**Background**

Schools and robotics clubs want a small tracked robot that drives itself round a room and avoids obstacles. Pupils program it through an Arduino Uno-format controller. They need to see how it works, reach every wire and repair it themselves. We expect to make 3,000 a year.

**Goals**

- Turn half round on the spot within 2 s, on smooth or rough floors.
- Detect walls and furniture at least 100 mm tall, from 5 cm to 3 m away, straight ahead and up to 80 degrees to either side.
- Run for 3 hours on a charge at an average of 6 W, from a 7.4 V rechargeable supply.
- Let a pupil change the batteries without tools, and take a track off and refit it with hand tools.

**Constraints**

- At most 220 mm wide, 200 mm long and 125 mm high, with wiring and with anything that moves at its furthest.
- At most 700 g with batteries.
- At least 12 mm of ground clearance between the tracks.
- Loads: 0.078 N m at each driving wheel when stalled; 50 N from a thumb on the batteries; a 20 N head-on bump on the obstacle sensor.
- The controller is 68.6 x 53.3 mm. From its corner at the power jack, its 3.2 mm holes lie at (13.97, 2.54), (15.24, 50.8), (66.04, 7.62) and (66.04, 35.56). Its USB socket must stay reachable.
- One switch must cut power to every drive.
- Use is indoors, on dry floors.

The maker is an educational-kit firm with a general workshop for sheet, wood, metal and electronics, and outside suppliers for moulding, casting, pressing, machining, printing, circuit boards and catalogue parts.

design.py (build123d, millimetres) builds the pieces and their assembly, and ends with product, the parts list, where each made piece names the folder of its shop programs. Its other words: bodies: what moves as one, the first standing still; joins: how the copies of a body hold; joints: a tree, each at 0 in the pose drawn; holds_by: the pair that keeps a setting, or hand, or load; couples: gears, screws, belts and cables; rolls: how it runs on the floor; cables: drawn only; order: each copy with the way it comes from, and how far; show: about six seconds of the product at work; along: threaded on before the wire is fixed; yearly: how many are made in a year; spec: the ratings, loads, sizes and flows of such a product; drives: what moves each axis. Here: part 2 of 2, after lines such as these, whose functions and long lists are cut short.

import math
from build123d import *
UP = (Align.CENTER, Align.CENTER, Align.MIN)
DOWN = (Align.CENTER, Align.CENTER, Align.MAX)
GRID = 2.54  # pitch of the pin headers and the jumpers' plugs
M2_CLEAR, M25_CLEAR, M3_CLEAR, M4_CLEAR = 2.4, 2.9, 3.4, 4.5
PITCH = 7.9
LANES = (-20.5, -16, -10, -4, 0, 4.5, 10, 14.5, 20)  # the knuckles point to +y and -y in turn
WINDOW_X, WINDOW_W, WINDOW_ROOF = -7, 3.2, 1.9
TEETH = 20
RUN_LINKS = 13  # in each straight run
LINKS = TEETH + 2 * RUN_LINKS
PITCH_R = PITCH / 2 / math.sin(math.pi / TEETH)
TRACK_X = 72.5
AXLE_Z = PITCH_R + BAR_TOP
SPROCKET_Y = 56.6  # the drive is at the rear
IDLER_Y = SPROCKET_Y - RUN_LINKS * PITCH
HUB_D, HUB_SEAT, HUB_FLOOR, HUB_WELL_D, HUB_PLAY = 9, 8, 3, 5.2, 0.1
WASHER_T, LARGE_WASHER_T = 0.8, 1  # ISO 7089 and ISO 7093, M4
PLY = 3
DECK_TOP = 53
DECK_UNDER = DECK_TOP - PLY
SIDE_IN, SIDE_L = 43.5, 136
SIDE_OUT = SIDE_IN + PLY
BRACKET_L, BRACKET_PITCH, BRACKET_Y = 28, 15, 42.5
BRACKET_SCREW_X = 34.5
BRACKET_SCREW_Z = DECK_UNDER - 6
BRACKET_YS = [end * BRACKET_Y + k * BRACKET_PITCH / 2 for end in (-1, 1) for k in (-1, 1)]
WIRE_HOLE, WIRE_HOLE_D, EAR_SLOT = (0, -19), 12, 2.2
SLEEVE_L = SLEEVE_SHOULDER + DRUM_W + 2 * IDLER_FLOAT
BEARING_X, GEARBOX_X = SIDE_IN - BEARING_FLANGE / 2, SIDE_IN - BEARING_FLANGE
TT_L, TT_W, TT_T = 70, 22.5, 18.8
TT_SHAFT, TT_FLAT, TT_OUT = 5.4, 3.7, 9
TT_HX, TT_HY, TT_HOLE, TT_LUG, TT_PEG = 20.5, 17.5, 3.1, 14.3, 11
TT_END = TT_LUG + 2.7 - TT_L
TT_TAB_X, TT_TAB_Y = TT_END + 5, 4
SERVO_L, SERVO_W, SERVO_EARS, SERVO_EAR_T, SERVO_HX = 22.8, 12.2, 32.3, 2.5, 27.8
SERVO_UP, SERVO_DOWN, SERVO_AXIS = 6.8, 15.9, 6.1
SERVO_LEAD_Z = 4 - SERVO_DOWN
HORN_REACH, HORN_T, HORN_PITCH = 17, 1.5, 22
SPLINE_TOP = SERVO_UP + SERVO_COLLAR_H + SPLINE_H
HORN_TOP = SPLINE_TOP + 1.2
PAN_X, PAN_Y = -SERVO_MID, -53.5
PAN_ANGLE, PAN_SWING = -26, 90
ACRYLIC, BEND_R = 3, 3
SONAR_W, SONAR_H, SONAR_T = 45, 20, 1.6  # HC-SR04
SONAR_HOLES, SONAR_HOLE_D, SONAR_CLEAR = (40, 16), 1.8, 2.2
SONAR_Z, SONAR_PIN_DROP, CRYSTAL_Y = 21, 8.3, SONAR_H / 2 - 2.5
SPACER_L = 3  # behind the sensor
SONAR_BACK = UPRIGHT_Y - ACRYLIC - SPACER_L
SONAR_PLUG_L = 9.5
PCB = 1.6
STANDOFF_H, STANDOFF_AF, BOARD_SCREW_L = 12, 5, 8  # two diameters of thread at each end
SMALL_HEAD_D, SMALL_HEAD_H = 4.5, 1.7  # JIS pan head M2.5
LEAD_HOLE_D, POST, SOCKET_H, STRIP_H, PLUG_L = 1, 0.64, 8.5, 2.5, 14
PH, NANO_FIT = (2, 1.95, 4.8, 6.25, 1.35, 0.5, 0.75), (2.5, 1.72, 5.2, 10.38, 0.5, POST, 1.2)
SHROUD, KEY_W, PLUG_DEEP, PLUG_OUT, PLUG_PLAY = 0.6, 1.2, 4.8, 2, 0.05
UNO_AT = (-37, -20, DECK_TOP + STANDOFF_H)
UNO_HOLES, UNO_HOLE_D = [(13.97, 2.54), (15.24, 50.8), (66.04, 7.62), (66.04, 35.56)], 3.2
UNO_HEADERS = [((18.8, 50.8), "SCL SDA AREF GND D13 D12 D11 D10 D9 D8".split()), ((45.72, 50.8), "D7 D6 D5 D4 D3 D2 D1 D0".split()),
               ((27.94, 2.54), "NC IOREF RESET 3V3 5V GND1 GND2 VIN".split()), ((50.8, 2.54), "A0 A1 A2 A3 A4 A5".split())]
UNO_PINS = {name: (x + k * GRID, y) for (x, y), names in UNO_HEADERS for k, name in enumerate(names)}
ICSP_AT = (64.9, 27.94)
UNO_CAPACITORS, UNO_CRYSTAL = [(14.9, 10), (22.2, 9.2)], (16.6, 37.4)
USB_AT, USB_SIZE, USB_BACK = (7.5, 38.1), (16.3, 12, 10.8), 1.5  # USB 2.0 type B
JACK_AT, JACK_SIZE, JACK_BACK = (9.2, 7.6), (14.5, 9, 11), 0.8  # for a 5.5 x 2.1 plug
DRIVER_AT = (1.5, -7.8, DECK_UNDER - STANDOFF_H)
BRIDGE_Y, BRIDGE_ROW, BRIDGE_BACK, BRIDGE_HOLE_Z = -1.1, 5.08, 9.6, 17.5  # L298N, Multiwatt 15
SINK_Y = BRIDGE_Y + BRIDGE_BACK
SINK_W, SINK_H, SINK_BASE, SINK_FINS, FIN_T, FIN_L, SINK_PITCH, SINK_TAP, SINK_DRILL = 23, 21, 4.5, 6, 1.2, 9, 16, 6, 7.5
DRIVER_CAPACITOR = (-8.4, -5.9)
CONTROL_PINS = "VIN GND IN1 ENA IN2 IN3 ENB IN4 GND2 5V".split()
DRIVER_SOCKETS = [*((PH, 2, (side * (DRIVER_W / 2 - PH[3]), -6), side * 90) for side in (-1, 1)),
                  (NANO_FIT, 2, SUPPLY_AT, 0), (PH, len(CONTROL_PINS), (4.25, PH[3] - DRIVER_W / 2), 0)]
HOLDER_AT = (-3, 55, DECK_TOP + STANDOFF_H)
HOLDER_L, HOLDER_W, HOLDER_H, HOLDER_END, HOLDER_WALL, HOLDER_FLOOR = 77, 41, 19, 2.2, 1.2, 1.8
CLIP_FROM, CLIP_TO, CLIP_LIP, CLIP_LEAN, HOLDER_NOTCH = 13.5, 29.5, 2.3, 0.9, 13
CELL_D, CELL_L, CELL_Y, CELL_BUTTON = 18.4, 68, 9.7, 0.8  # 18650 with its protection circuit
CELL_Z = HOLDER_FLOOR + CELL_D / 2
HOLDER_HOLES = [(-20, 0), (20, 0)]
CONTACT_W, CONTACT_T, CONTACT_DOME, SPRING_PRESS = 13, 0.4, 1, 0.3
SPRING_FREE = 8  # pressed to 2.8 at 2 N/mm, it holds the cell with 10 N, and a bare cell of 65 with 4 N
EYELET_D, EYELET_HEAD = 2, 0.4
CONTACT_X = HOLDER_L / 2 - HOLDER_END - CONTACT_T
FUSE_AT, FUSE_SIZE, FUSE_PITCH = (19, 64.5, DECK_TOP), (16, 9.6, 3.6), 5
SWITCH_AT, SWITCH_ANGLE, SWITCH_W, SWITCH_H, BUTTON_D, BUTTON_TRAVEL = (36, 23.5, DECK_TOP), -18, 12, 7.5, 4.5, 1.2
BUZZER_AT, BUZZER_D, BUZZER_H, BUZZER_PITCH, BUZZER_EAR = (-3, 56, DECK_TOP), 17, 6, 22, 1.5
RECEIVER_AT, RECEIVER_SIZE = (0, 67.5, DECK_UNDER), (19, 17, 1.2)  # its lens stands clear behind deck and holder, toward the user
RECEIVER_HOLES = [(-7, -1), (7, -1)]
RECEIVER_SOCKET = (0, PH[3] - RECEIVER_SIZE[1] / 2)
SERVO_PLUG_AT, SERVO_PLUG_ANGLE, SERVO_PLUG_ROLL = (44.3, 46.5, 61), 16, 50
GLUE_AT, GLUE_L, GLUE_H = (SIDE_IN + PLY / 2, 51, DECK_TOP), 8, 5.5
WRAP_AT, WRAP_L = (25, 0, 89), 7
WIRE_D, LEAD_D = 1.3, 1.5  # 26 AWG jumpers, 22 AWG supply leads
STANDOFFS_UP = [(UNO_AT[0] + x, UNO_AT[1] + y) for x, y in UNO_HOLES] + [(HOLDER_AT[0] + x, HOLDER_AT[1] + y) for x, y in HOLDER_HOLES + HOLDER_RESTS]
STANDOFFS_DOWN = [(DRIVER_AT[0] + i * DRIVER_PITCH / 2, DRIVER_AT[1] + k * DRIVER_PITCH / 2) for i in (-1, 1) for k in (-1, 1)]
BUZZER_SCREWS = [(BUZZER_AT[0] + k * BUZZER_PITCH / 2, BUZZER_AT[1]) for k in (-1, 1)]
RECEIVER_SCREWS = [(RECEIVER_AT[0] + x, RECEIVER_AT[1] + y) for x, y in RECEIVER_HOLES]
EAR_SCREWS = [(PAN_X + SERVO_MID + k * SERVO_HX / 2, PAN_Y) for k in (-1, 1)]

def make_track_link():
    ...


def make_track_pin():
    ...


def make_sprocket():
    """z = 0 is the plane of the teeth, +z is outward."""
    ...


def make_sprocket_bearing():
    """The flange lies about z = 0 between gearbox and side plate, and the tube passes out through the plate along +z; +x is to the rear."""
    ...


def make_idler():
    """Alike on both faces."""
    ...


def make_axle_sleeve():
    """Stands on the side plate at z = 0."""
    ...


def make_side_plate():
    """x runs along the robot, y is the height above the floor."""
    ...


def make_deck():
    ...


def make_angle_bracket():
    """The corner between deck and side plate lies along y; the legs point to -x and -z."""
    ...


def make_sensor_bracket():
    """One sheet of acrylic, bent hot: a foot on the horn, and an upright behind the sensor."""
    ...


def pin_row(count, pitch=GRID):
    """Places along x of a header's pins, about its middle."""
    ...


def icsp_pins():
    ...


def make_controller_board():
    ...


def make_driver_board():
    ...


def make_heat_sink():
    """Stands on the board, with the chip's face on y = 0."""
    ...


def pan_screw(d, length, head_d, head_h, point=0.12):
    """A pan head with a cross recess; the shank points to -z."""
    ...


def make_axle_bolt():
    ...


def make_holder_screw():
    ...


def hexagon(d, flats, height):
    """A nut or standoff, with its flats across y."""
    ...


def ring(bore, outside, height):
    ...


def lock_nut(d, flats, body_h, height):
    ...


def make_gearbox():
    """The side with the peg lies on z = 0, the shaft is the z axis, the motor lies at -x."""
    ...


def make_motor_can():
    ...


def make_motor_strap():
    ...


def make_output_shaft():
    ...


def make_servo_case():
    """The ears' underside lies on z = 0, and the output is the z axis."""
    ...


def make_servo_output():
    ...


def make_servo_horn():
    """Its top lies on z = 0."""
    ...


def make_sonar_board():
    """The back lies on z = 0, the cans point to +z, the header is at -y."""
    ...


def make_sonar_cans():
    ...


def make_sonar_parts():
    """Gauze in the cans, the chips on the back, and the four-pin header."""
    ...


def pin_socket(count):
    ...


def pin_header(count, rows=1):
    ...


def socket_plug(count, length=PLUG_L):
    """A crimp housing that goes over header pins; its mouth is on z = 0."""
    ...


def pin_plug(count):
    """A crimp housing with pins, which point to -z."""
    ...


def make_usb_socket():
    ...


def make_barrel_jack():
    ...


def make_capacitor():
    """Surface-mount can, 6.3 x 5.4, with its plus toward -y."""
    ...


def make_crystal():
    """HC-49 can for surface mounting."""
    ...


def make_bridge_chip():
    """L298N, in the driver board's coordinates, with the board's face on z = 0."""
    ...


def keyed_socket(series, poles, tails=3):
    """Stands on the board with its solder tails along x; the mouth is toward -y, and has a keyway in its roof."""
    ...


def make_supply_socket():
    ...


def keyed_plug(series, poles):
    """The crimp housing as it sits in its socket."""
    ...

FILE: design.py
def make_holder_tray():
    inside_l, inside_w = HOLDER_L - 2 * HOLDER_END, HOLDER_W - 2 * HOLDER_WALL
    with BuildPart() as tray:
        Box(HOLDER_L, HOLDER_W, HOLDER_H, align=UP)
        fillet(tray.edges().filter_by(Axis.Z), 1.5)
        with Locations((0, 0, HOLDER_FLOOR)):
            Box(inside_l, inside_w, HOLDER_H, align=UP, mode=Mode.SUBTRACT)
        # lips that lean over the cells
        with BuildSketch(Plane.YZ):
            Polygon((inside_w / 2, CELL_Z + 1.6), (inside_w / 2, HOLDER_H), (inside_w / 2 - 0.4, HOLDER_H), (HOLDER_W / 2 - CLIP_LIP, HOLDER_H - 2), (HOLDER_W / 2 - CLIP_LIP, CELL_Z + 3.8), align=None)
            mirror(about=Plane.YZ)
        extrude(amount=CLIP_TO, both=True)
        with BuildSketch(Plane.YZ):
            Polygon((HOLDER_W / 2, HOLDER_NOTCH), (HOLDER_W / 2, HOLDER_H), (HOLDER_W / 2 - CLIP_LEAN, HOLDER_H), align=None)
            mirror(about=Plane.YZ)
        extrude(amount=CLIP_TO, both=True, mode=Mode.SUBTRACT)
        # the long walls are cut down between and beside the lips
        with BuildSketch(Plane.XZ):
            with Locations((0, (HOLDER_NOTCH + HOLDER_H) / 2)):
                Trapezoid(2 * CLIP_FROM, HOLDER_H - HOLDER_NOTCH, 55, rotation=180)
                with GridLocations(CLIP_TO + inside_l / 2, 1, 2, 1):
                    Rectangle(inside_l / 2 - CLIP_TO, HOLDER_H - HOLDER_NOTCH)
        extrude(amount=HOLDER_W, both=True, mode=Mode.SUBTRACT)
        # wall between the cells, high at its ends
        with BuildSketch(Plane.XZ):
            Rectangle(inside_l, HOLDER_H - 3, align=(Align.CENTER, Align.MIN))
            with Locations((0, HOLDER_NOTCH)):
                Rectangle(2 * CLIP_TO - 8, HOLDER_NOTCH, mode=Mode.SUBTRACT)
        extrude(amount=CELL_Y - CELL_D / 2, both=True)
        with Locations(*[(x, y, HOLDER_FLOOR) for x, y in HOLDER_HOLES]):
            Cylinder(3, HOLDER_H, align=UP, mode=Mode.SUBTRACT)
            CounterSinkHole(M25_CLEAR / 2, 2.45, HOLDER_FLOOR, 90)
        with Locations(*[(0, k * CELL_Y, CELL_Z) for k in (-1, 1)]):
            Cylinder(EYELET_D / 2, HOLDER_L, rotation=(0, 90, 0), mode=Mode.SUBTRACT)
    return tray.part


def contact_plate():
    """Riveted through the holder's end wall; its face is on z = 0, and the cell lies toward +z."""
    with BuildPart() as plate:
        Box(CONTACT_W, CONTACT_W, CONTACT_T, align=DOWN)
        Cylinder(EYELET_D / 2, CONTACT_T + HOLDER_END, align=DOWN)
        with Locations((0, 0, -CONTACT_T - HOLDER_END)):
            Cylinder(EYELET_D, EYELET_HEAD, align=DOWN)
    return plate.part


def make_plus_contact():
    plate = contact_plate()
    with BuildPart() as contact:
        add(plate)
        Cylinder(3, CONTACT_DOME, align=UP)
    return contact.part


def make_minus_contact():
    """A conical spring on its plate, SPRING_FREE long when free; it is drawn as it sits, a little into the cell that it presses."""
    length = 2 * CONTACT_X - CONTACT_DOME - CELL_L + SPRING_PRESS
    coil = Helix(pitch=length / 2.5, height=length, radius=5, cone_angle=-math.degrees(math.atan(2.5 / length)))
    plate = contact_plate()
    with BuildPart() as contact:
        with BuildSketch(Plane(coil @ 0, z_dir=coil % 0)):
            Circle(0.35)
        sweep(path=coil, is_frenet=True)
        add(plate)
    return contact.part


def make_series_contact():
    """Joins one cell's plus to the other's minus."""
    plus, minus = Pos(0, -CELL_Y, 0) * make_plus_contact(), Pos(0, CELL_Y, 0) * make_minus_contact()
    with BuildPart() as contact:
        add([plus, minus])
        with Locations((0.5 - CONTACT_W / 2, 0, 0)):
            Box(1, 2 * CELL_Y, CONTACT_T, align=DOWN)
    return contact.part


def make_cell():
    """The button's top is on z = 0."""
    with BuildPart() as cell:
        with Locations((0, 0, -CELL_BUTTON)):
            Cylinder(CELL_D / 2, CELL_L - CELL_BUTTON, align=DOWN)
        fillet(cell.edges().filter_by(GeomType.CIRCLE), 1.2)
        Cylinder(3.3, CELL_BUTTON, align=DOWN)
    return cell.part


def make_fuse():
    """A radial resettable fuse in a shrunk sleeve; its leads leave toward +x."""
    length, width, height = FUSE_SIZE
    with BuildPart() as fuse:
        Box(length, width, height, align=UP)
        fillet(fuse.edges().filter_by(Axis.X), height / 3)
    return fuse.part


def make_glue_bed():
    """A bead on the left side plate's edge, which keeps the servo's plug out of the track."""
    with BuildPart() as bed:
        with BuildSketch():
            SlotOverall(GLUE_L, PLY, 90)
        extrude(amount=GLUE_H, taper=2)
        with Locations(Pos(*GLUE_AT).inverse() * SERVO_PLUG):
            Box(3 * GRID - 0.04, 2.5, PLUG_L, align=UP, mode=Mode.SUBTRACT)
    return bed.part


def make_switch_body():
    with BuildPart() as body:
        Box(SWITCH_W, SWITCH_W, SWITCH_H, align=UP)
        fillet(body.edges().filter_by(Axis.Z), 0.8)
        with Locations((0, 0, SWITCH_H)):
            Cylinder(BUTTON_D / 2 + 0.05, 2 + BUTTON_TRAVEL, align=DOWN, mode=Mode.SUBTRACT)
        with Locations((2, 0, 4)):
            Box(2, SWITCH_W + 5, 0.4)  # solder tabs
    return body.part


def make_switch_button():
    with BuildPart() as button:
        with Locations((0, 0, SWITCH_H)):
            Cylinder(BUTTON_D / 2, 4)
        fillet(button.edges().sort_by(Axis.Z)[-1], 0.5)
    return button.part


def make_buzzer():
    with BuildPart() as buzzer:
        with BuildSketch():
            SlotCenterToCenter(BUZZER_PITCH, 5)
            with GridLocations(BUZZER_PITCH, 1, 2, 1):
                Circle(1.1, mode=Mode.SUBTRACT)
        extrude(amount=BUZZER_EAR)
        Cylinder(BUZZER_D / 2, BUZZER_H, align=UP)
        with Locations((0, 0, BUZZER_H)):
            Cylinder(1.2, 2, align=DOWN, mode=Mode.SUBTRACT)
    return buzzer.part


def make_receiver_board():
    """Its bare back lies against the deck, and it looks along +y."""
    with BuildPart() as board:
        with BuildSketch():
            Rectangle(*RECEIVER_SIZE[:2])
            with Locations(*RECEIVER_HOLES):
                Circle(1.1, mode=Mode.SUBTRACT)
        extrude(amount=RECEIVER_SIZE[2])
    return board.part


def make_receiver_parts():
    """The receiver with its lens, and a surface-mounted socket."""
    socket = keyed_socket(PH, 3, tails=0)
    with BuildPart() as parts:
        with Locations((0, RECEIVER_SIZE[1] / 2 - 1.5, RECEIVER_SIZE[2])):
            Box(6, 3, 7, align=UP)
            with Locations((0, 1.5, 4)):
                Sphere(2)
        with Locations((*RECEIVER_SOCKET, RECEIVER_SIZE[2])):
            add(socket)
    return parts.part


# Places


def link_places():
    """Each link of the left track, from the top of the sprocket forward."""
    step, chord = 360 / TEETH, PITCH_R * math.cos(math.pi / TEETH)
    places = []
    for start, end, turn in ((SPROCKET_Y, IDLER_Y, 0), (IDLER_Y, SPROCKET_Y, 180)):
        places += [Pos(TRACK_X, start, AXLE_Z) * Rot(turn, 0, 0) * Pos(0, -(k + 0.5) * PITCH, PITCH_R) for k in range(RUN_LINKS)]
        places += [Pos(TRACK_X, end, AXLE_Z) * Rot(turn + (k + 0.5) * step, 0, 0) * Pos(0, 0, chord) for k in range(TEETH // 2)]
    return places


def outward(side, x, y, z, spin=0):
    """+z points out of that side of the robot, +x to the rear."""
    return Location(Plane((side * x, y, z), x_dir=(0, 1, 0), z_dir=(side, 0, 0))) * Rot(0, 0, spin)


def inward(side, x, y, z, spin=0):
    return outward(-side, -x, y, z, spin)


def hanging(x, y, z, spin=0):
    return Pos(x, y, z) * Rot(180, 0, spin)


SIDES = (1, -1)  # the robot's left, then its right
OTHER_TRACK = Pos(0, SPROCKET_Y + IDLER_Y, 0) * Rot(0, 0, 180)
LINK_PLACES = [turn * place for turn in (Location(), OTHER_TRACK) for place in link_places()]
PIN_IN_LINK = Pos(LANES[-1] + 0.25, -PITCH / 2, 0) * Rot(0, 90, 0)
MOTORS = [inward(side, GEARBOX_X, SPROCKET_Y, AXLE_Z) for side in SIDES]
MOTOR_SCREWS = [(side, SPROCKET_Y - TT_HX, AXLE_Z + k * TT_HY / 2) for side in SIDES for k in (-1, 1)]
SERVO = Pos(PAN_X, PAN_Y, DECK_TOP)
HEAD = SERVO * Rot(0, 0, PAN_ANGLE) * Pos(0, 0, HORN_TOP)
SONAR = HEAD * Pos(0, SONAR_BACK, SONAR_Z) * Rot(90, 0, 0)
SONAR_SCREWS = [SONAR * place for place in GridLocations(*SONAR_HOLES, 2, 2)]
SONAR_PLUG = SONAR * Pos(0, -SONAR_PIN_DROP, -STRIP_H) * Rot(180, 0, 0)
HORN_SCREWS = [HEAD * Pos(k * HORN_PITCH / 2, 0, 0) for k in (-1, 1)]
UNO_FACE = Pos(*UNO_AT) * Pos(0, 0, PCB)
SOCKETS = [UNO_FACE * Pos(x + (len(names) - 1) * GRID / 2, y, 0) for (x, y), names in UNO_HEADERS]
JUMPERS = {name: UNO_FACE * Pos(*UNO_PINS[name], SOCKET_H) for name in "GND D11 D10 D9 D8 D7 D6 D5 D4 D3 D2 3V3 5V GND1 GND2 VIN A0".split()}
ICSP_PLUG = UNO_FACE * Pos(*icsp_pins()[-1], STRIP_H)
DRIVER = Pos(*DRIVER_AT) * Rot(0, 180, 0)
DRIVER_FACE = DRIVER * Pos(0, 0, PCB)
DRIVER_PLUGS = [(DRIVER_FACE * Location((*at, 0), angle), series, poles) for series, poles, at, angle in DRIVER_SOCKETS]
*MOTOR_PLUGS, SUPPLY_PLUG, CONTROL_PLUG = DRIVER_PLUGS
HOLDER = Pos(*HOLDER_AT)
CELLS = [HOLDER * Pos(k * (CONTACT_X - CONTACT_DOME), k * CELL_Y, CELL_Z) * Rot(0, 90 * k, 0) for k in (-1, 1)]
SWITCH = Location(SWITCH_AT, SWITCH_ANGLE)
RECEIVER = Pos(*RECEIVER_AT) * Rot(0, 180, 0)
RECEIVER_PLUG = (RECEIVER * Pos(*RECEIVER_SOCKET, RECEIVER_SIZE[2]), PH, 3)
SERVO_PLUG = Location(SERVO_PLUG_AT, SERVO_PLUG_ANGLE) * Rot(-90, 0, 0) * Rot(0, 0, SERVO_PLUG_ROLL)
WRAP = Location(Plane(WRAP_AT, x_dir=(-0.5, 0.8, 0), z_dir=(0.8, 0.5, -0.5)))

if __name__ == "__main__":
    plate, bracket, link, pin = make_side_plate(), make_angle_bracket(), make_track_link(), make_track_pin()
    sprocket, bearing, idler, sleeve = make_sprocket(), make_sprocket_bearing(), make_idler(), make_axle_sleeve()
    gearbox, can, strap, shaft = make_gearbox(), make_motor_can(), make_motor_strap(), make_output_shaft()
    bracket_screw, m3x30, m3_lock_nut = pan_screw(2.9, 9.5, 5.5, 2.4, 0.35), pan_screw(3, 30, 5.6, 2.4), lock_nut(3, 5.5, 2.4, 4)
    m2x6, m2x8 = (pan_screw(2, length, 4, 1.6) for length in (6, 8))
    m2_nut, m2_washer = hexagon(2, 4, 1.6), ring(2.2, 5, 0.3)
    m16x12, m16_nut, spacer = pan_screw(1.6, 12, 3.2, 1.3), hexagon(1.6, 3.2, 1.3), ring(2.2, 4, SPACER_L)
    board_screw, standoff, holder_screw = pan_screw(2.5, BOARD_SCREW_L, SMALL_HEAD_D, SMALL_HEAD_H), hexagon(2.5, STANDOFF_AF, STANDOFF_H), make_holder_screw()
    axle_bolt, m4_washer, large_washer, m4_lock_nut = make_axle_bolt(), ring(4.3, 9, WASHER_T), ring(4.3, 12, LARGE_WASHER_T), lock_nut(4, 7, 3.2, 5)
    hub_screw = pan_screw(2.2, 9.5, 4.2, 1.8, 0.35)
    cell, jumper, socket_8 = make_cell(), pin_plug(1), pin_socket(8)
    motor_socket, motor_plug, capacitor = keyed_socket(PH, 2), keyed_plug(PH, 2), make_capacitor()
    assembly = Compound(children=[
        Pos(0, 0, DECK_UNDER) * make_deck(),  # Deck-1
        *[outward(1, x, 0, 0) * plate for x in (SIDE_IN, -SIDE_OUT)],  # Side plate
        *[Pos(side * SIDE_IN, end * BRACKET_Y, DECK_UNDER) * Rot(0, 0, 90 - 90 * side) * bracket for side in SIDES for end in (-1, 1)],  # Angle bracket
        *[Pos(side * BRACKET_SCREW_X, y, DECK_TOP) * bracket_screw for side in SIDES for y in BRACKET_YS],  # Bracket screw
        *[outward(side, SIDE_OUT, y, BRACKET_SCREW_Z) * bracket_screw for side in SIDES for y in BRACKET_YS],  # Bracket screw
        *[outward(side, BEARING_X, SPROCKET_Y, AXLE_Z) * bearing for side in SIDES],  # Sprocket bearing
        *[place * gearbox for place in MOTORS],  # Gearbox
        *[place * can for place in MOTORS],  # Motor can
        *[place * strap for place in MOTORS],  # Motor strap
        *[place * Rot(0, 0, -180 / TEETH) * shaft for place in MOTORS],  # Output shaft
        *[outward(side, SIDE_OUT, y, z) * m3x30 for side, y, z in MOTOR_SCREWS],  # Motor screw
        *[inward(side, GEARBOX_X - TT_T, y, z) * m3_lock_nut for side, y, z in MOTOR_SCREWS],  # Lock nut M3
        *[outward(side, TRACK_X + WINDOW_X, SPROCKET_Y, AXLE_Z, 180 / TEETH) * sprocket for side in SIDES],  # Sprocket
        *[outward(side, GEARBOX_X + TT_OUT + HUB_FLOOR, SPROCKET_Y, AXLE_Z) * hub_screw for side in SIDES],  # Hub screw
        *[outward(side, SIDE_OUT, IDLER_Y, AXLE_Z) * sleeve for side in SIDES],  # Axle sleeve
        *[outward(side, TRACK_X, IDLER_Y, AXLE_Z) * idler for side in SIDES],  # Idler
        *[outward(side, SIDE_OUT + SLEEVE_L, IDLER_Y, AXLE_Z) * m4_washer for side in SIDES],  # Washer M4
        *[inward(side, SIDE_IN, IDLER_Y, AXLE_Z) * large_washer for side in SIDES],  # Large washer
        *[outward(side, SIDE_OUT + SLEEVE_L + WASHER_T, IDLER_Y, AXLE_Z) * axle_bolt for side in SIDES],  # Axle bolt
        *[inward(side, SIDE_IN - LARGE_WASHER_T, IDLER_Y, AXLE_Z) * m4_lock_nut for side in SIDES],  # Lock nut M4
        *[place * link for place in LINK_PLACES],  # Track link
        *[place * PIN_IN_LINK * pin for place in LINK_PLACES],  # Track pin
        SERVO * make_servo_case(),  # Servo case-1
        SERVO * Rot(0, 0, PAN_ANGLE) * make_servo_output(),  # Servo output-1
        *[Pos(x, y, DECK_TOP + SERVO_EAR_T) * m2x8 for x, y in EAR_SCREWS],  # Screw M2x8
        *[hanging(x, y, DECK_UNDER, 90) * m2_nut for x, y in EAR_SCREWS],  # Nut M2
        HEAD * make_servo_horn(),  # Servo horn-1
        HEAD * make_sensor_bracket(),  # Sensor bracket-1
        *[place * Pos(0, 0, ACRYLIC) * m2_washer for place in HORN_SCREWS],  # Washer M2
        *[place * Pos(0, 0, ACRYLIC + 0.3) * m2x8 for place in HORN_SCREWS],  # Screw M2x8
        *[place * hanging(0, 0, -HORN_T) * m2_nut for place in HORN_SCREWS],  # Nut M2
        SONAR * make_sonar_board(),  # Sonar board-1
        SONAR * make_sonar_cans(),  # Sonar cans-1
        SONAR * make_sonar_parts(),  # Sonar parts-1
        *[place * Pos(0, 0, -SPACER_L) * spacer for place in SONAR_SCREWS],  # Spacer
        *[place * Pos(0, 0, SONAR_T) * m16x12 for place in SONAR_SCREWS],  # Sonar screw
        *[place * hanging(0, 0, -SPACER_L - ACRYLIC) * m16_nut for place in SONAR_SCREWS],  # Sonar nut
        SONAR_PLUG * socket_plug(4, SONAR_PLUG_L),  # Sonar plug-1
        *[Pos(x, y, DECK_TOP) * Rot(0, 0, 90) * standoff for x, y in STANDOFFS_UP],  # Standoff
        *[hanging(x, y, DECK_UNDER) * standoff for x, y in STANDOFFS_DOWN],  # Standoff
        *[hanging(x, y, DECK_UNDER) * board_screw for x, y in STANDOFFS_UP],  # Board screw
        *[Pos(x, y, DECK_TOP) * board_screw for x, y in STANDOFFS_DOWN],  # Board screw
        *[UNO_FACE * Pos(x, y, 0) * board_screw for x, y in UNO_HOLES],  # Board screw
        *[hanging(x, y, DRIVER_AT[2] - PCB) * board_screw for x, y in STANDOFFS_DOWN],  # Board screw
        Pos(*UNO_AT) * make_controller_board(),  # Controller board-1
        SOCKETS[0] * pin_socket(10),  # Socket 10-1
        *[place * socket_8 for place in SOCKETS[1:3]],  # Socket 8
        SOCKETS[3] * pin_socket(6),  # Socket 6-1
        UNO_FACE * Pos(*ICSP_AT, 0) * pin_header(2, 3),  # ICSP header-1
        UNO_FACE * Pos(*USB_AT, 0) * make_usb_socket(),  # USB socket-1
        UNO_FACE * Pos(*JACK_AT, 0) * make_barrel_jack(),  # Barrel jack-1
        UNO_FACE * Pos(*UNO_CRYSTAL, 0) * make_crystal(),  # Crystal-1
        *[UNO_FACE * Pos(x, y, 0) * capacitor for x, y in UNO_CAPACITORS],  # Capacitor
        *[place * jumper for place in JUMPERS.values()],  # Jumper plug
        ICSP_PLUG * socket_plug(1),  # Ground plug-1
        DRIVER * make_driver_board(),  # Driver board-1
        DRIVER_FACE * Location((*DRIVER_CAPACITOR, 0), -90) * capacitor,  # Capacitor-3
        DRIVER_FACE * make_bridge_chip(),  # Bridge chip-1
        DRIVER_FACE * Pos(0, SINK_Y, 0) * make_heat_sink(),  # Heat sink-1
        DRIVER_FACE * Pos(0, SINK_Y - 1.6, BRIDGE_HOLE_Z) * Rot(90, 0, 0) * pan_screw(3, 6, 5.6, 2.4),  # Chip screw-1
        *[DRIVER * hanging(k * SINK_PITCH / 2, SINK_Y + SINK_BASE / 2, 0) * m2x6 for k in (-1, 1)],  # Screw M2x6
        *[place * motor_socket for place, *_ in MOTOR_PLUGS],  # Motor socket
        *[place * motor_plug for place, *_ in MOTOR_PLUGS],  # Motor plug
        SUPPLY_PLUG[0] * make_supply_socket(),  # Supply socket-1
        SUPPLY_PLUG[0] * keyed_plug(*SUPPLY_PLUG[1:]),  # Supply plug-1
        CONTROL_PLUG[0] * keyed_socket(*CONTROL_PLUG[1:]),  # Control header-1
        CONTROL_PLUG[0] * keyed_plug(*CONTROL_PLUG[1:]),  # Control plug-1
        HOLDER * make_holder_tray(),  # Holder tray-1
        HOLDER * Pos(CONTACT_X, CELL_Y, CELL_Z) * Rot(0, -90, 0) * make_plus_contact(),  # Plus contact-1
        HOLDER * Pos(CONTACT_X, -CELL_Y, CELL_Z) * Rot(0, -90, 0) * make_minus_contact(),  # Minus contact-1
        HOLDER * Pos(-CONTACT_X, 0, CELL_Z) * Rot(0, 90, 0) * make_series_contact(),  # Series contact-1
        *[HOLDER * Pos(x, y, HOLDER_FLOOR - 0.1) * holder_screw for x, y in HOLDER_HOLES],  # Holder screw
        *[place * cell for place in CELLS],  # Cell
        Pos(*FUSE_AT) * make_fuse(),  # Fuse-1
        SWITCH * make_switch_body(),  # Switch body-1
        SWITCH * make_switch_button(),  # Switch button-1
        Pos(*BUZZER_AT) * make_buzzer(),  # Buzzer-1
        *[Pos(x, y, DECK_TOP + BUZZER_EAR) * m2x8 for x, y in BUZZER_SCREWS],  # Screw M2x8
        *[hanging(x, y, DECK_UNDER) * m2_nut for x, y in BUZZER_SCREWS],  # Nut M2
        RECEIVER * make_receiver_board(),  # Receiver board-1
        RECEIVER * make_receiver_parts(),  # Receiver parts-1
        *[Pos(x, y, DECK_TOP) * m2x8 for x, y in RECEIVER_SCREWS],  # Screw M2x8
        *[hanging(x, y, DECK_UNDER - RECEIVER_SIZE[2], 90) * m2_nut for x, y in RECEIVER_SCREWS],  # Nut M2
        RECEIVER_PLUG[0] * keyed_plug(*RECEIVER_PLUG[1:]),  # Receiver plug-1
        HEAD * Pos(0, 0, ACRYLIC) * m2x8,  # Screw M2x8-9
        SERVO_PLUG * socket_plug(3),  # Servo plug-1
        SERVO_PLUG * Rot(0, 180, 0) * pin_plug(3),  # Servo jumper plug-1
        Pos(*GLUE_AT) * make_glue_bed(),  # Glue bed-1
        WRAP * Pos(0, 0, -WRAP_L / 2) * ring(2.8, 6, WRAP_L),  # Tape wrap-1
    ])


# The product


def copies(name, first=1, last=None):
    return [f"{name}-{k}" for k in range(first, (last or first) + 1)]


def put(what, way, travel):
    return {"put": what if isinstance(what, list) else [what], "from": [round(v, 4) for v in way], "travel": travel}


def spot(place, x=0, y=0, z=0):
    return (place * Pos(x, y, z)).position


def axis(place, way=1):
    return Plane(place).z_dir * way


def thread(male, d, pitch, start, end):
    return {"male": male, "d": d, "pitch": pitch, "from": start, "to": end}


def unit(name, material, finish, grams, **more):
    return {"bought": name, "material": material, "finish": finish, "grams": grams, **more}


def made(folder, material, finish, **more):
    return {"folder": folder, "material": material, "finish": finish, **more}


ABOVE, BELOW = Vector(0, 0, 1), Vector(0, 0, -1)


def wire(colour, start, way, end, d=WIRE_D, on_head=0):
    """From the start and its direction, through the places of its way, to the end and its direction; the last on_head places turn with the head."""
    places = [start[0], *map(Vector, way), end[0]]
    ways = [start[1], *(((b - a) / (b - a).length ** 2 + (c - b) / (c - b).length ** 2).normalized() for a, b, c in zip(places, places[1:], places[2:])), end[1]]
    bodies = ["chassis"] * (len(places) - on_head) + ["head"] * on_head
    return {"d": d, "finish": f"{colour} plastic", "through": [[b, [round(v, 2) for v in p], [round(v, 3) for v in w]] for b, p, w in zip(bodies, places, ways)]}


def out_of(plug, count=1, k=0, length=PLUG_L):
    return spot(plug, pin_row(count)[k][0], 0, length - 1.5), axis(plug)


def into(plug, count=1, k=0, length=PLUG_L):
    return spot(plug, pin_row(count)[k][0], 0, length - 1.5), axis(plug, -1)


def pole(plug, k, way=1):
    """A wire's end in a keyed plug, going in or (way = -1) coming out."""
    place, (pitch, _, height, mouth, *_), poles = plug
    return spot(place, pin_row(poles, pitch)[k][0], 1 - mouth - PLUG_OUT, height / 2), Plane(place).y_dir * way


def control_pole(name, way=1):
    return pole(CONTROL_PLUG, CONTROL_PINS.index(name), way)


def through_deck(x, y, way=-1):
    """Down through the deck's wire hole, then forward or (way = 1) rearward between deck and driver; each row of the hole has a layer of its own."""
    r = 8 - way * 0.6 * y
    return [(x, WIRE_HOLE[1] + y + way * r * (1 - math.cos(a)), DECK_TOP - PLY / 2 - r * math.sin(a)) for a in map(math.radians, (0, 45, 90))]


def half_loop(end, top, aside=0):
    """From that height, and so far to the side, round the driver's front edge into a plug, well above the side plates' lower edge."""
    x, y, z = end[0]
    r = (top - z) / 2
    return [(x + aside * (1 - a / 180) ** 2, y - 6 - r * math.sin(math.radians(a)), z + r + r * math.cos(math.radians(a))) for a in (0, 40, 80, 120, 160)]


def round_driver(x, y, end):
    down = through_deck(x, y)
    return down + half_loop(end, down[-1][2], 0.65 * (x - end[0].X))


def driver_wire(colour, start, way, x, y, end, d=WIRE_D):
    return wire(colour, start, way + round_driver(x, y, end), end, d)


def control_wire(colour, pin, to, way, x, y):
    return driver_wire(colour, out_of(JUMPERS[pin]), way, x, y, control_pole(to))


def motor_wire(colour, n, k):
    """Both motors have red on the plug's first pole."""
    side, start = SIDES[n], pole(MOTOR_PLUGS[n], (1 - k) // 2, -1)
    tab = spot(MOTORS[n], TT_TAB_X, k * TT_TAB_Y, TT_T / 2 + 9)
    x, y, z = start[0]
    way = [(x + side * 3, y, z), (x + side * 7.5, y + 2.5, z - 0.3), (x + side * (9 - k * side / 4), y + 8, (2 * z + tab.Z) / 3), (tab.X + side * 0.4, TT_END + SPROCKET_Y, tab.Z)]
    return wire(colour, start, way, (tab, Vector(0, 1, 0)))


def receiver_wire(colour, pin, way, x, y, k):
    end = pole(RECEIVER_PLUG, k)
    px, py, pz = end[0]
    return wire(colour, out_of(JUMPERS[pin]), way + through_deck(x, y, 1) + [(px, 15, pz - 1.5), (px, py - 10, pz)], end)


def servo_wire(colour, k):
    s = (k - 1) * 1.25
    start = spot(SERVO, SERVO_AXIS - 1, s, SERVO_LEAD_Z), Vector(1, 0, 0)
    # its spare length lies in a loop under the deck's front left corner
    slack = [(17, PAN_Y + s, 41), (24 + 0.7 * s, -58 + 0.7 * s, 42), (29.5 + 0.7 * s, -65.5 + 0.7 * s, 45), (36, -69.6 + 0.7 * s, 47 + 0.7 * s), (41.2 - 0.4 * s, -68 + 0.3 * s, 46.5 + 0.85 * s),
             (42.2 - 0.4 * s, -63.5 + 0.3 * s, 43 + 0.85 * s), (40.5 - 0.8 * s, -57.5, 38.3 + 0.6 * s), (35.5 - s, -50, 37), (28 - s, -39, 39)]
    way = [*slack, (25.5 - s, -25, 43), (25.5 - s, 20, 44.5), (26.5 - s, 51, 44), (32, 61 + s, 44.5), (39.5, 69 + s, 45.5), (41.8, 73.5 + s, 52), (40 + s, 69 + s, 59.5 - s)]
    return wire(colour, start, way, into(SERVO_PLUG, 3, k), 1.1)


def in_wrap(side):
    return [tuple(spot(WRAP, side * WIRE_D / 2, 0, end * (WRAP_L / 2 + 0.5))) for end in (-1, 1)]


def sonar_wire(colour, start, way, k):
    return wire(colour, start, way, into(SONAR_PLUG, 4, k, SONAR_PLUG_L), on_head=2)


SERVO_JUMPER = SERVO_PLUG * Rot(0, 180, 0)
SWITCH_IN, SWITCH_OUT = [(spot(SWITCH, 2, k * (SWITCH_W / 2 + 2), 4.6), -Plane(SWITCH).y_dir) for k in (1, -1)]
PLUS, MINUS = [(spot(HOLDER, HOLDER_L / 2 + EYELET_HEAD + 0.5, k * CELL_Y, CELL_Z), BELOW) for k in (1, -1)]
FUSE_IN, FUSE_OUT = [(Vector(FUSE_AT) + Vector(FUSE_SIZE[0] / 2 - 0.5, k * FUSE_PITCH / 2, FUSE_SIZE[2] / 2), Vector(-k, 0, 0)) for k in (1, -1)]
BUZZER_LEADS = [(Vector(BUZZER_AT) + Vector(k * 1.5, 0.1 - BUZZER_D / 2, 2), Vector(0, 1, 0)) for k in (1, -1)]
cables = [
    wire("red", PLUS, [(36.6, 65.6, 64), (33.6, 66.6, 57)], FUSE_IN, LEAD_D),
    wire("red", FUSE_OUT, [(33.5, 60.5, 55.6), (37.6, 54, 57.2), (39, 46, 57.3), (41, 36, 57.6)], SWITCH_IN, LEAD_D),
    driver_wire("red", SWITCH_OUT, [(33, 8, 57), (24, -3, 56), (11, -10.8, 57.4), (5.4, -14.6, 56.1)], 4, 1, pole(SUPPLY_PLUG, 0), LEAD_D),
    driver_wire("brown", MINUS, [(36.6, 44.8, 62.5), (30, 42, 57.2), (20, 39, 55), (-8, 33, 54.5), (-25, 8, 54.5), (-31, -12, 55), (-28.4, -21.7, 55.6), (-16.9, -24.3, 58.4), (-7.5, -20.5, 58.2)], -3.6, 1, pole(SUPPLY_PLUG, 1), LEAD_D),
    control_wire("purple", "VIN", "VIN", [(8.2, -22.7, 93.3), (6.9, -29.8, 89.2), (4, -27.3, 73.2), (3.2, -23, 59)], 3.2, -0.8),
    control_wire("black", "GND2", "GND", [(5.8, -22.5, 93.3), (4.7, -29.8, 89.1), (2, -26.3, 73.3), (1.6, -22.5, 59)], 1.6, -0.8),
    *(motor_wire(colour, n, k) for n in (0, 1) for colour, k in (("red", 1), ("black", -1))),
    control_wire("white", "D7", "IN2", [(9.2, 28, 94.5), (11.4, 20.7, 99), (10.9, 6.5, 104), (12.6, -9.7, 100), (10, -25.3, 88), (2.9, -33.4, 69.9), (-1, -26.2, 59.8)], -1.6, -2.6),
    control_wire("white", "D6", "ENA", [(11.6, 28, 94.5), (12.9, 20.7, 99), (12.4, 6.5, 104), (14.1, -9.7, 100), (11.4, -25.3, 88), (4.4, -33.4, 69.9), (0.5, -26.2, 59.8)], 0, -2.6),
    control_wire("white", "D5", "ENB", [(13.8, 28, 95.5), (13.6, 20.7, 100.4), (13.1, 6.5, 105.4), (14.8, -10.2, 101.4), (12, -26.3, 89), (4.4, -35, 69.9), (0.8, -27.5, 60.1)], 0.8, -4.2),
    control_wire("purple", "D4", "IN1", [(16, 28, 93.5), (14.8, 21.4, 96), (15.9, 5.3, 97), (16.6, -11.4, 94.5), (16.5, -21.5, 88), (12.5, -25.5, 73), (4, -24, 59)], 1.6, -2.6),

    control_wire("white", "D3", "IN4", [(19.3, 28.7, 93), (20.4, 23.7, 95), (26, 11.4, 91), (33, -5.1, 76), (33, -19.4, 63), (21, -26.6, 57), (9.5, -24.6, 59.6), (2.5, -24.6, 58.4)], -0.8, -4.2),
    control_wire("white", "D2", "IN3", [(21.6, 29, 93), (22, 24.3, 95), (27.5, 11.8, 90.5), (34.4, -5.1, 75), (34, -20.4, 62.5), (21.5, -28, 57), (9, -25.3, 57.6)], 2.4, -4.2),
    # The sonar's supply arches over the centre line, with slack for the whole pan
    sonar_wire("orange", out_of(JUMPERS["5V"]), [(1, -20, 100), (1, -28, 106), (2, -37, 104.5), (2.5, -47.5, 85)], 0),
    sonar_wire("purple", out_of(JUMPERS["D8"]), [(7, 28.5, 95.5), (15.4, 20.7, 106), (31.4, 10.2, 108.5), (45.2, -2.5, 108.5), (50.7, -16.5, 106.5), (45.5, -29.8, 102.5), (30, -39.8, 96.5), (14, -46.5, 86.5), (6.5, -49.8, 81.5)], 1),
    sonar_wire("blue", out_of(JUMPERS["D9"]), [(4.6, 28, 95.5), (14.6, 19.5, 105.5), (30.6, 9, 108), (44.1, -3.4, 108), (49.5, -16.5, 106), (46.2, -30.9, 101.5), (30.8, -41, 95.5), (15, -47.8, 86), (8.6, -51.2, 81.5)], 2),
    sonar_wire("black", out_of(JUMPERS["GND"]), [(-14.3, 29.5, 94.5), (-25.7, 27, 100), (-41.9, 20, 102), (-52, 7.1, 102), (-54.2, -8.2, 100), (-47.7, -22.7, 97), (-32.5, -29.8, 94), (-11, -29.7, 90), (6.5, -34.6, 87), (13.4, -44.3, 83), (10.8, -51.6, 81)], 3),
    wire("yellow", out_of(JUMPERS["D10"]), [(1.9, 30, 94.5), (8.1, 24.1, 97.5), (15.7, 12.4, 93.5), (29.2, 5.2, 89), (40.9, 8.8, 78.5), (48.4, 19.5, 66), (50.6, 29.5, 60)], into(SERVO_JUMPER, 3, 0)),
    # The servo's supply comes up from the driver, and passes over the power header
    wire("red", control_pole("5V", -1), [*round_driver(-2.4, -4.2, control_pole("5V"))[::-1], (-3.4, -25, 62), (-1, -24, 78), (2.6, -23, 91), (4.4, -17.4, 97), (10.9, -11.5, 98.5), *in_wrap(-1), (38.2, 7.2, 77.5), (46.3, 20, 66.5), (48.9, 29.5, 61.5)], into(SERVO_JUMPER, 3, 1)),
    wire("brown", out_of(JUMPERS["GND1"]), [(5.4, -16, 94.5), (12, -10.2, 98), *in_wrap(1), (37.2, 8.2, 78), (44.9, 20, 68), (47.4, 29, 63.3)], into(SERVO_JUMPER, 3, 2)),
    *(servo_wire(colour, k) for k, colour in enumerate(("brown", "red", "orange"))),
    receiver_wire("white", "D11", [(-3.4, 27, 97), (-4.1, 8.6, 104), (-5.4, -9.9, 100), (-4, -24.8, 89), (1, -31.7, 70.9), (-2, -25.2, 60)], -1.6, 0.8, 1),
    receiver_wire("red", "3V3", [(-1.3, -22.5, 93.3), (0, -29.5, 89.3), (1, -26.8, 75.3), (0, -22.5, 59)], 0, 0.8, 0),
    wire("black", control_pole("GND2", -1), [*half_loop(control_pole("GND2"), 43.5)[::-1], (-9.6, -33, 43.5), (-8, -20, 43.5), (-2.5, 15, 44.5), (-2, 48, 46.4)], pole(RECEIVER_PLUG, 2)),
    wire("green", out_of(JUMPERS["A0"]), [(16, -15.6, 94.5), (23.5, -10.6, 99), (34, 0.2, 96), (40.1, 15.9, 88), (38.5, 28.7, 75), (35, 32.4, 66), (29, 34, 59.5), (15, 36.5, 56.5), (1.5, 40.5, 55)], BUZZER_LEADS[0]),
    wire("black", out_of(ICSP_PLUG), [(30.8, 8.4, 86.7), (34, 15.3, 85.5), (35.5, 22.9, 74), (33, 31, 64), (27, 32.5, 58.5), (12, 35, 56), (-1.5, 39.5, 55)], BUZZER_LEADS[1]),
]

TT = "TT gear motor 1:48, 3-6 V, 200 rpm, 1 A stalled, double shaft"
MG90 = "micro servo MG90S, metal gears, 4.8-6 V, 0.18 N m, 180 deg"
SR04 = "ultrasonic sensor module HC-SR04, 5 V 15 mA"
TRAY = f"cell holder for 2 protected 18650 in series, 77 x 41 x 19, 3 A, springs {SPRING_FREE} long when free, with leads"
POWER = "latching push switch 12 x 12, 30 V 3 A"
INFRARED = "infrared receiver module VS1838B, 38 kHz, 2.7-5.5 V, with a JST PH socket"
LITHIUM = "lithium-ion cell 18650 with protection circuit and PTC thermistor, 3.7 V 2600 mAh"
BLACK = "black plastic"

pieces = {
    "Deck": made("deck", "plywood", "maple"),  # bare pale plywood
    "Side plate": made("side_plate", "plywood", "walnut"),
    "Angle bracket": made("angle_bracket", "ABS", "white plastic"),
    "Track link": made("track_link", "ABS", BLACK),
    "Track pin": made("track_pin", "cold-heading steel C10C", "zinc steel"),
    "Sprocket": made("sprocket", "acetal (POM)", BLACK),
    "Sprocket bearing": made("sprocket_bearing", "PA6", BLACK),
    "Idler": made("idler", "acetal (POM)", BLACK),
    "Axle sleeve": made("axle_sleeve", "free-cutting steel 11SMnPb30", "blackened steel"),
    "Sensor bracket": made("sensor_bracket", "acrylic", "clear"),
    "Controller board": made("controller_board", "FR4", "#2c6f9e plastic"),
    "Driver board": made("driver_board", "FR4", "#c0281e plastic"),
    "Heat sink": made("heat_sink", "aluminium 6063-T6", "black anodised aluminium", threads=[thread(False, 3, 0.5, [0, 0, BRIDGE_HOLE_Z], [0, SINK_BASE, BRIDGE_HOLE_Z])]),
    "Gearbox": unit(TT, "abs", "yellow plastic", 11),
    "Motor can": unit(TT, "zinc steel", "zinc steel", 17),
    "Motor strap": unit(TT, "pc", "clear", 0.4, flexible=True),
    "Output shaft": unit(TT, "nylon", "white plastic", 1),
    "Servo case": unit(MG90, "pa6, glass-filled", "#2b2430 plastic", 12.7),
    "Servo output": unit(MG90, "brass", "brass", 0.7, threads=[thread(False, 2, 0.4, [0, 0, SPLINE_TOP], [0, 0, SPLINE_TOP - 5])]),
    "Servo horn": unit("servo horn, two arms, 21-tooth spline, two holes opened to 2.2", "pom", BLACK, 0.4),
    "Sonar board": unit(SR04, "FR4", "#1f4f7a plastic", 3),
    "Sonar cans": unit(SR04, "aluminium", "aluminium", 4.5),
    "Sonar parts": unit(SR04, "pbt", BLACK, 1),
    "Holder tray": unit(TRAY, "pp", BLACK, 13.2),
    "Plus contact": unit(TRAY, "steel, nickel plated", "nickel", 0.4),
    "Minus contact": unit(TRAY, "spring steel, nickel plated", "nickel", 0.6, flexible=True),
    "Series contact": unit(TRAY, "spring steel, nickel plated", "nickel", 1, flexible=True),
    "Cell": unit(LITHIUM, "steel can in a pvc sleeve", "#1a8be6 plastic", 46),
    "Fuse": unit("resettable PTC fuse, 2.5 A hold, 16 V, in a sleeve with leads", "polymer in a polyolefin sleeve", BLACK, 0.9),
    "Switch body": unit(POWER, "pa66", BLACK, 1.3),
    "Switch button": unit(POWER, "pom", BLACK, 0.1),
    "Buzzer": unit("piezo buzzer 17 mm with ears and leads, 3-12 V 10 mA", "abs", BLACK, 1.5),
    "Receiver board": unit(INFRARED, "FR4", "#c0281e plastic", 0.7),
    "Receiver parts": unit(INFRARED, "epoxy", BLACK, 0.6),
    "Bridge chip": unit("L298N dual H-bridge, Multiwatt 15, 46 V 2 A", "copper and epoxy", BLACK, 5.5),
    "Motor socket": unit("keyed board socket JST S2B-PH-K, side entry, 2 A", "pa66 and brass", "white plastic", 0.15),
    "Supply socket": unit("keyed board socket Molex Nano-Fit 105313, 2 poles, side entry, 6.5 A", "lcp and brass", BLACK, 0.3),
    "Supply plug": unit("keyed crimp plug Molex Nano-Fit 105307, 2 poles, 6.5 A", "pa66 and phosphor bronze", BLACK, 0.2),
    "Control header": unit("keyed board socket JST S10B-PH-K, side entry, 2 A", "pa66 and brass", "white plastic", 0.6),
    **{name: unit(f"keyed crimp plug JST {size}", "pa66 and phosphor bronze", "white plastic", grams) for name, size, grams in (
        ("Motor plug", "PHR-2, 2 A", 0.1), ("Receiver plug", "PHR-3, 2 A", 0.15), ("Control plug", "PHR-10, 2 A", 0.5))},
    "Capacitor": unit("electrolytic capacitor 100 uF 16 V, SMD 6.3 x 5.4", "aluminium", "aluminium", 0.3),
    "Crystal": unit("quartz crystal 12 MHz, HC-49 SMD", "nickel silver", "nickel", 0.5),
    "USB socket": unit("USB-B board socket, angled", "brass, nickel plated", "nickel", 3.2),
    "Barrel jack": unit("DC board socket 5.5 x 2.1, DC-005", "pbt and brass", BLACK, 1.5),
    **{f"Socket {n}": unit(f"pin socket 1 x {n} at 2.54, 3 A", "pbt and phosphor bronze", BLACK, round(0.045 * n, 2)) for n in (10, 8, 6)},
    "ICSP header": unit("pin strip 2 x 3 at 2.54, 3 A", "pbt and brass", BLACK, 0.3),
    "Jumper plug": unit("jumper wire's plug, 1 pin at 2.54, 3 A", "pbt and brass", BLACK, 0.15),
    "Servo jumper plug": unit("jumper wires' plug, 3 pins at 2.54, 3 A", "pbt and brass", BLACK, 0.4),
    **{name: unit(f"crimp plug, {n}-way at 2.54, 3 A", "pbt and phosphor bronze", BLACK, round(0.12 * n, 2)) for name, n in (("Ground plug", 1), ("Servo plug", 3), ("Sonar plug", 4))},
    "Tape wrap": unit("insulating tape, black", "pvc", BLACK, 0.15),  # stuck round the servo's two supply wires, which carry it
    "Glue bed": unit("hot-melt glue", "eva", "clear", 0.1),
    "Standoff": unit("nylon standoff M2.5 x 12, tapped through", "pa66", "white plastic", 0.25, threads=[thread(False, 2.5, 0.45, [0, 0, 0], [0, 0, STANDOFF_H])]),
    "Board screw": unit("JIS B1111 pan head screw M2.5x8", "zinc steel", "zinc steel", 0.45, threads=[thread(True, 2.5, 0.45, [0, 0, 0], [0, 0, -BOARD_SCREW_L])]),
    "Holder screw": unit("ISO 7046 countersunk screw M2.5x8", "zinc steel", "zinc steel", 0.35, threads=[thread(True, 2.5, 0.45, [0, 0, -1.1], [0, 0, -BOARD_SCREW_L])]),
    "Spacer": unit("round spacer M2 x 3, bore 2.2, outside 4, nylon", "pa6", "clear", 0.03),
    "Large washer": unit("large or penny washer ISO7093 M4, 12 x 1, zinc steel", "zinc steel", "zinc steel", 0.8),
    # The screws that run in plain nuts or in tapped metal are bought with a nylon locking patch
    **{name: {"bought": size} for name, size in {
        "Bracket screw": "TAPPING 2.9x9.5", "Motor screw": "ISO7045 M3x30", "Chip screw": "ISO7045 M3x6", "Lock nut M3": "ISO10511 M3",
        "Screw M2x8": "ISO7045 M2x8", "Screw M2x6": "ISO7045 M2x6", "Nut M2": "ISO4032 M2", "Washer M2": "ISO7089 M2",
        "Sonar screw": "ISO7045 M1.6x12", "Sonar nut": "ISO4032 M1.6", "Hub screw": "TAPPING 2.2x9.5",
        "Axle bolt": "ISO4762 M4x50", "Washer M4": "ISO7089 M4", "Lock nut M4": "ISO10511 M4"}.items()},
}

SONAR_UNIT = ["Sonar board-1", "Sonar cans-1", "Sonar parts-1"]
UNO_PARTS = ["Socket 10-1", "Socket 8-1", "Socket 8-2", "Socket 6-1", "ICSP header-1", "USB socket-1", "Barrel jack-1", "Crystal-1", "Capacitor-1", "Capacitor-2"]
DRIVER_PARTS = ["Motor socket-1", "Motor socket-2", "Supply socket-1", "Control header-1"]
KEYED_PLUGS = ["Motor plug-1", "Motor plug-2", "Supply plug-1", "Control plug-1", "Receiver plug-1"]
SOCKET_OF = {name: socket for socket, (_, names) in zip(UNO_PARTS, UNO_HEADERS) for name in names}
WHEELS = [(n, name, side) for n, (name, side) in enumerate(zip(("left", "right"), SIDES), 1)]


def track(n, name):
    return copies(name, (n - 1) * LINKS + 1, n * LINKS)


def side_steps(n, side):
    """One side plate with its brackets, bearing, motor and sprocket, built aside."""
    out, inner = (side, 0, 0), (-side, 0, 0)
    return [{"put": [f"Side plate-{n}"]},
            put(copies("Angle bracket", 2 * n - 1, 2 * n), inner, 15), put(copies("Bracket screw", 4 * n + 5, 4 * n + 8), out, 12),
            put(f"Sprocket bearing-{n}", inner, 50), put([f"{name}-{n}" for name in ("Gearbox", "Motor can", "Motor strap", "Output shaft")], inner, 25),
            put(copies("Motor screw", 2 * n - 1, 2 * n), out, 35), put(copies("Lock nut M3", 2 * n - 1, 2 * n), inner, 12),
            put(f"Sprocket-{n}", out, 40), put(f"Hub screw-{n}", out, 45)]


def track_steps(n, side):
    """The track is pinned into a closed loop on the bench. It is hung on the sprocket while the idler lies loose in it, and the idler's bolt then
    draws it taut along the slot; with that bolt out it comes off again, and no pin is disturbed."""
    out, inner = (side, 0, 0), (-side, 0, 0)
    links, pins, places = track(n, "Track link"), track(n, "Track pin"), LINK_PLACES[(n - 1) * LINKS:]
    loop = [{"put": links[:1]}]
    for link_name, pin_name, place in zip(links[1:], pins, places[1:]):
        loop += [put(link_name, axis(place), 12), put(pin_name, out, 48)]
    return [put(f"Axle sleeve-{n}", out, 20), put(f"Idler-{n}", out, 30),
            {"group": f"track {n}", "steps": [*loop, put(pins[-1], out, 48)]}, {"put": [f"@track {n}"], "in_place": "wound"},
            put(f"Washer M4-{n}", out, 20), put(f"Axle bolt-{n}", out, 60), put(f"Large washer-{n}", inner, 12), put(f"Lock nut M4-{n}", inner, 12)]


order = [
    {"put": ["Deck-1"]},
    put(copies("Standoff", 1, 8), ABOVE, 12), put(copies("Board screw", 1, 8), BELOW, 12),
    put(copies("Standoff", 9, 12), BELOW, 12), put(copies("Board screw", 9, 12), ABOVE, 12),
    put(["Servo case-1", "Servo output-1"], ABOVE, 25), put("Buzzer-1", ABOVE, 15), put(["Receiver board-1", "Receiver parts-1"], BELOW, 15),
    put(copies("Screw M2x8", 1, 2) + copies("Screw M2x8", 5, 8), ABOVE, 15), put(copies("Nut M2", 1, 2) + copies("Nut M2", 5, 8), BELOW, 18),
    {"group": "driver", "steps": [
        {"put": ["Driver board-1"]}, put("Capacitor-3", BELOW, 10), put("Heat sink-1", BELOW, 10), put(copies("Screw M2x6", 1, 2), ABOVE, 10),
        put("Bridge chip-1", BELOW, 30), put("Chip screw-1", (0, -1, 0), 12),
        put(DRIVER_PARTS, BELOW, 15)]},
    put("@driver", BELOW, 20), put(copies("Board screw", 17, 20), BELOW, 15),
    *(step for n, name, side in WHEELS for step in ({"group": f"{name} side", "steps": side_steps(n, side)}, put(f"@{name} side", (side, 0, 0), 40))),
    put(copies("Bracket screw", 1, 8), ABOVE, 15),
    *(step for n, _, side in WHEELS for step in track_steps(n, side)),
    put("Fuse-1", ABOVE, 15), put(["Switch body-1", "Switch button-1"], ABOVE, 15),
    {"group": "controller", "steps": [{"put": ["Controller board-1"]}, put(UNO_PARTS, ABOVE, 15)]},
    put("@controller", ABOVE, 15), put(copies("Board screw", 13, 16), ABOVE, 20),
    put(["Holder tray-1", "Plus contact-1", "Minus contact-1", "Series contact-1"], ABOVE, 15), put(copies("Holder screw", 1, 2), ABOVE, 28),
    {"group": "head", "steps": [
        {"put": ["Sensor bracket-1"]}, put("Servo horn-1", BELOW, 10), put(copies("Washer M2", 1, 2), ABOVE, 10), put(copies("Screw M2x8", 3, 4), ABOVE, 12), put(copies("Nut M2", 3, 4), BELOW, 8),
        {"group": "sonar", "steps": [{"put": SONAR_UNIT}, put(copies("Sonar screw", 1, 4), axis(SONAR), 28), put(copies("Spacer", 1, 4), axis(SONAR, -1), 12)]},
        put("@sonar", axis(SONAR), 15), put(copies("Sonar nut", 1, 4), axis(SONAR, -1), 10)]},
    put("@head", ABOVE, 15), put("Screw M2x8-9", ABOVE, 40),
    *(put(name, -Plane(place).y_dir, 6) for name, (place, *_) in zip(KEYED_PLUGS, [*DRIVER_PLUGS, RECEIVER_PLUG])), put("Sonar plug-1", axis(SONAR, -1), 14),
    *(put(name, ABOVE, 15) for name in copies("Jumper plug", 1, len(JUMPERS)) + ["Ground plug-1"]),
    put("Glue bed-1", ABOVE, 10),  # laid on molten, and shaped by the plug
    put("Servo plug-1", ABOVE, 20), put("Servo jumper plug-1", axis(SERVO_PLUG, -1), 8), {"put": ["Tape wrap-1"], "in_place": "wound"},
    put(copies("Cell", 1, 2), ABOVE, 25),
]

product = {
    "name": "IDA tracked obstacle-avoiding robot",
    "yearly": 3000,
    "pieces": pieces,
    "bodies": {
        "chassis": [],
        **{f"{name} sprocket": [f"Sprocket-{n}", f"Output shaft-{n}", f"Hub screw-{n}"] for n, name, _ in WHEELS},
        **{f"{name} idler": [f"Idler-{n}"] for n, name, _ in WHEELS},
        "head": ["Servo output-1", "Servo horn-1", "Screw M2x8-9", "Sensor bracket-1", "Sonar plug-1", *SONAR_UNIT, *copies("Washer M2", 1, 2), *copies("Screw M2x8", 3, 4), *copies("Nut M2", 3, 4),
                 *copies("Spacer", 1, 4), *copies("Sonar screw", 1, 4), *copies("Sonar nut", 1, 4)],
        "button": ["Switch button-1"],
    },
    "joins": [
        *([f"Track pin-{k}", f"Track link-{k}", "press"] for k in range(1, 2 * LINKS + 1)),
        *([part, "Controller board-1", "solder"] for part in UNO_PARTS),
        *([part, "Driver board-1", "solder"] for part in ("Capacitor-3", "Bridge chip-1", *DRIVER_PARTS)),
        # Plugs are held by their spring contacts, and pull off by hand
        *([f"Jumper plug-{k}", SOCKET_OF[name], "press"] for k, name in enumerate(JUMPERS, 1)),
        *([plug, socket, "press"] for plug, socket in zip(KEYED_PLUGS, [*DRIVER_PARTS, "Receiver parts-1"])),
        ["Ground plug-1", "ICSP header-1", "press"], ["Sonar plug-1", "Sonar parts-1", "press"], ["Servo jumper plug-1", "Servo plug-1", "press"],
        ["Cell-1", "Holder tray-1", "snap"], ["Cell-2", "Holder tray-1", "snap"],
        ["Switch body-1", "Deck-1", "glue"], ["Fuse-1", "Deck-1", "glue"], ["Glue bed-1", "Side plate-1", "glue"], ["Servo plug-1", "Glue bed-1", "glue"],
    ],
    "joints": [
        *({"name": f"{name} {wheel}", "type": "hinge", "on": "chassis", "moves": f"{name} {wheel}", "at": [side * TRACK_X, y, AXLE_Z], "axis": [1, 0, 0]}
          for _, name, side in WHEELS for wheel, y in (("sprocket", SPROCKET_Y), ("idler", IDLER_Y))),
        {"name": "pan", "type": "hinge", "on": "chassis", "moves": "head", "at": [PAN_X, PAN_Y, DECK_TOP + SPLINE_TOP], "axis": [0, 0, 1], "range": [-PAN_SWING - PAN_ANGLE, PAN_SWING - PAN_ANGLE]},
        {"name": "power", "type": "slide", "on": "chassis", "moves": "button", "at": list(spot(SWITCH, z=SWITCH_H)), "axis": [0, 0, -1], "range": [0, BUTTON_TRAVEL], "holds_by": ["Switch button-1", "Switch body-1"]},
    ],
    "couples": [{"follows": f"{name} idler", "drive": f"{name} sprocket", "between": [f"Idler-{n}", f"Sprocket-{n}"], "belt": copy}
                for n, name, _ in WHEELS for copy in track(n, "Track link") + track(n, "Track pin")],
    "rolls": {"along": [0, -1, 0], "wheels": [[f"{name} sprocket", f"Sprocket-{n}"] for n, name, _ in WHEELS]},
    # Peak is the stall torque of the data sheets; they give no rated torque, so a quarter to a third of it is taken
    "drives": [
        *({"joint": f"{name} sprocket", "by": [f"Gearbox-{n}", f"Output shaft-{n}"], "rated": 0.02, "peak": 0.078, "speed": 1200} for n, name, _ in WHEELS),
        {"joint": "pan", "by": ["Servo case-1", "Servo output-1"], "rated": 0.06, "peak": 0.18, "speed": 500},
    ],
    # Battery rail: two protected cells in series, 7.4 V (8.4 V full), 2.5 A at most, through the fuse and the switch to the driver's supply socket (6.5 A).
    # Controller's VIN: from that rail through a Schottky diode on the driver (purple), 0.1 A; so neither the barrel jack nor USB can reach the cells or the drives.
    # Driver 5 V: its AP63205 step-down converter, 2 A, for the servo (red; 0.8 A stalled) and the bridge's logic.
    # Controller 5 V: its AMS1117, 70 mA and 0.2 W, for the processor and the sonar (orange). Controller 3.3 V: 50 mA, for the infrared receiver (red). One common ground.
    # Left motor: bridge A (2 A), red and black leads, set by D6, D4 and D7. Right motor: bridge B (2 A), set by D5, D2 and D3.
    # Each takes 0.9 A stalled, which trips its own resettable fuse (0.4 A hold, 0.8 A trip). Pull-downs keep both bridges off while the processor resets.
    # Servo: D10 (yellow). Sonar: trigger D8 (purple), echo D9 (blue). Receiver: D11 (white). Buzzer: A0 (green).
    # There are no brakes, encoders or fans; the switch is the stop, and cuts all three drives whatever else is plugged in. The cells come out to be charged.
    # Turns are timed: a half turn on the spot takes 0.9 s on a smooth floor and 1.5 s on a rough one, and the program's turn time is set to suit.
    "cables": cables,
    "order": order,
    "show": [
        {"move": {"power": BUTTON_TRAVEL}, "seconds": 0.3},
        {"move": {"roll": 160, "pan": -PAN_ANGLE}, "seconds": 1.5},
        {"move": {"roll": 110}, "seconds": 0.5},
        {"move": {"pan": PAN_SWING - PAN_ANGLE}, "seconds": 0.7},
        {"move": {"pan": -PAN_SWING - PAN_ANGLE}, "seconds": 1.2},
        {"move": {"pan": -PAN_ANGLE}, "seconds": 0.6},
        {"move": {"roll": 0, "pan": 0}, "seconds": 1.2},
    ],
    "spec": {"grams": 540, "size": [193, 175, None], "volts": 7.4, "watts": 6, "run_hours": 3,
             "loads": [*({"joint": f"{name} sprocket", "newton_metres": 0.078} for _, name, _ in WHEELS),
                       {"on": "Cell-2", "newtons": 50, "way": [0, 0, -1]}, {"on": "Sonar cans-1", "newtons": 20, "way": [0, 1, 0]}]},  # a thumb, and a bump at full speed
}
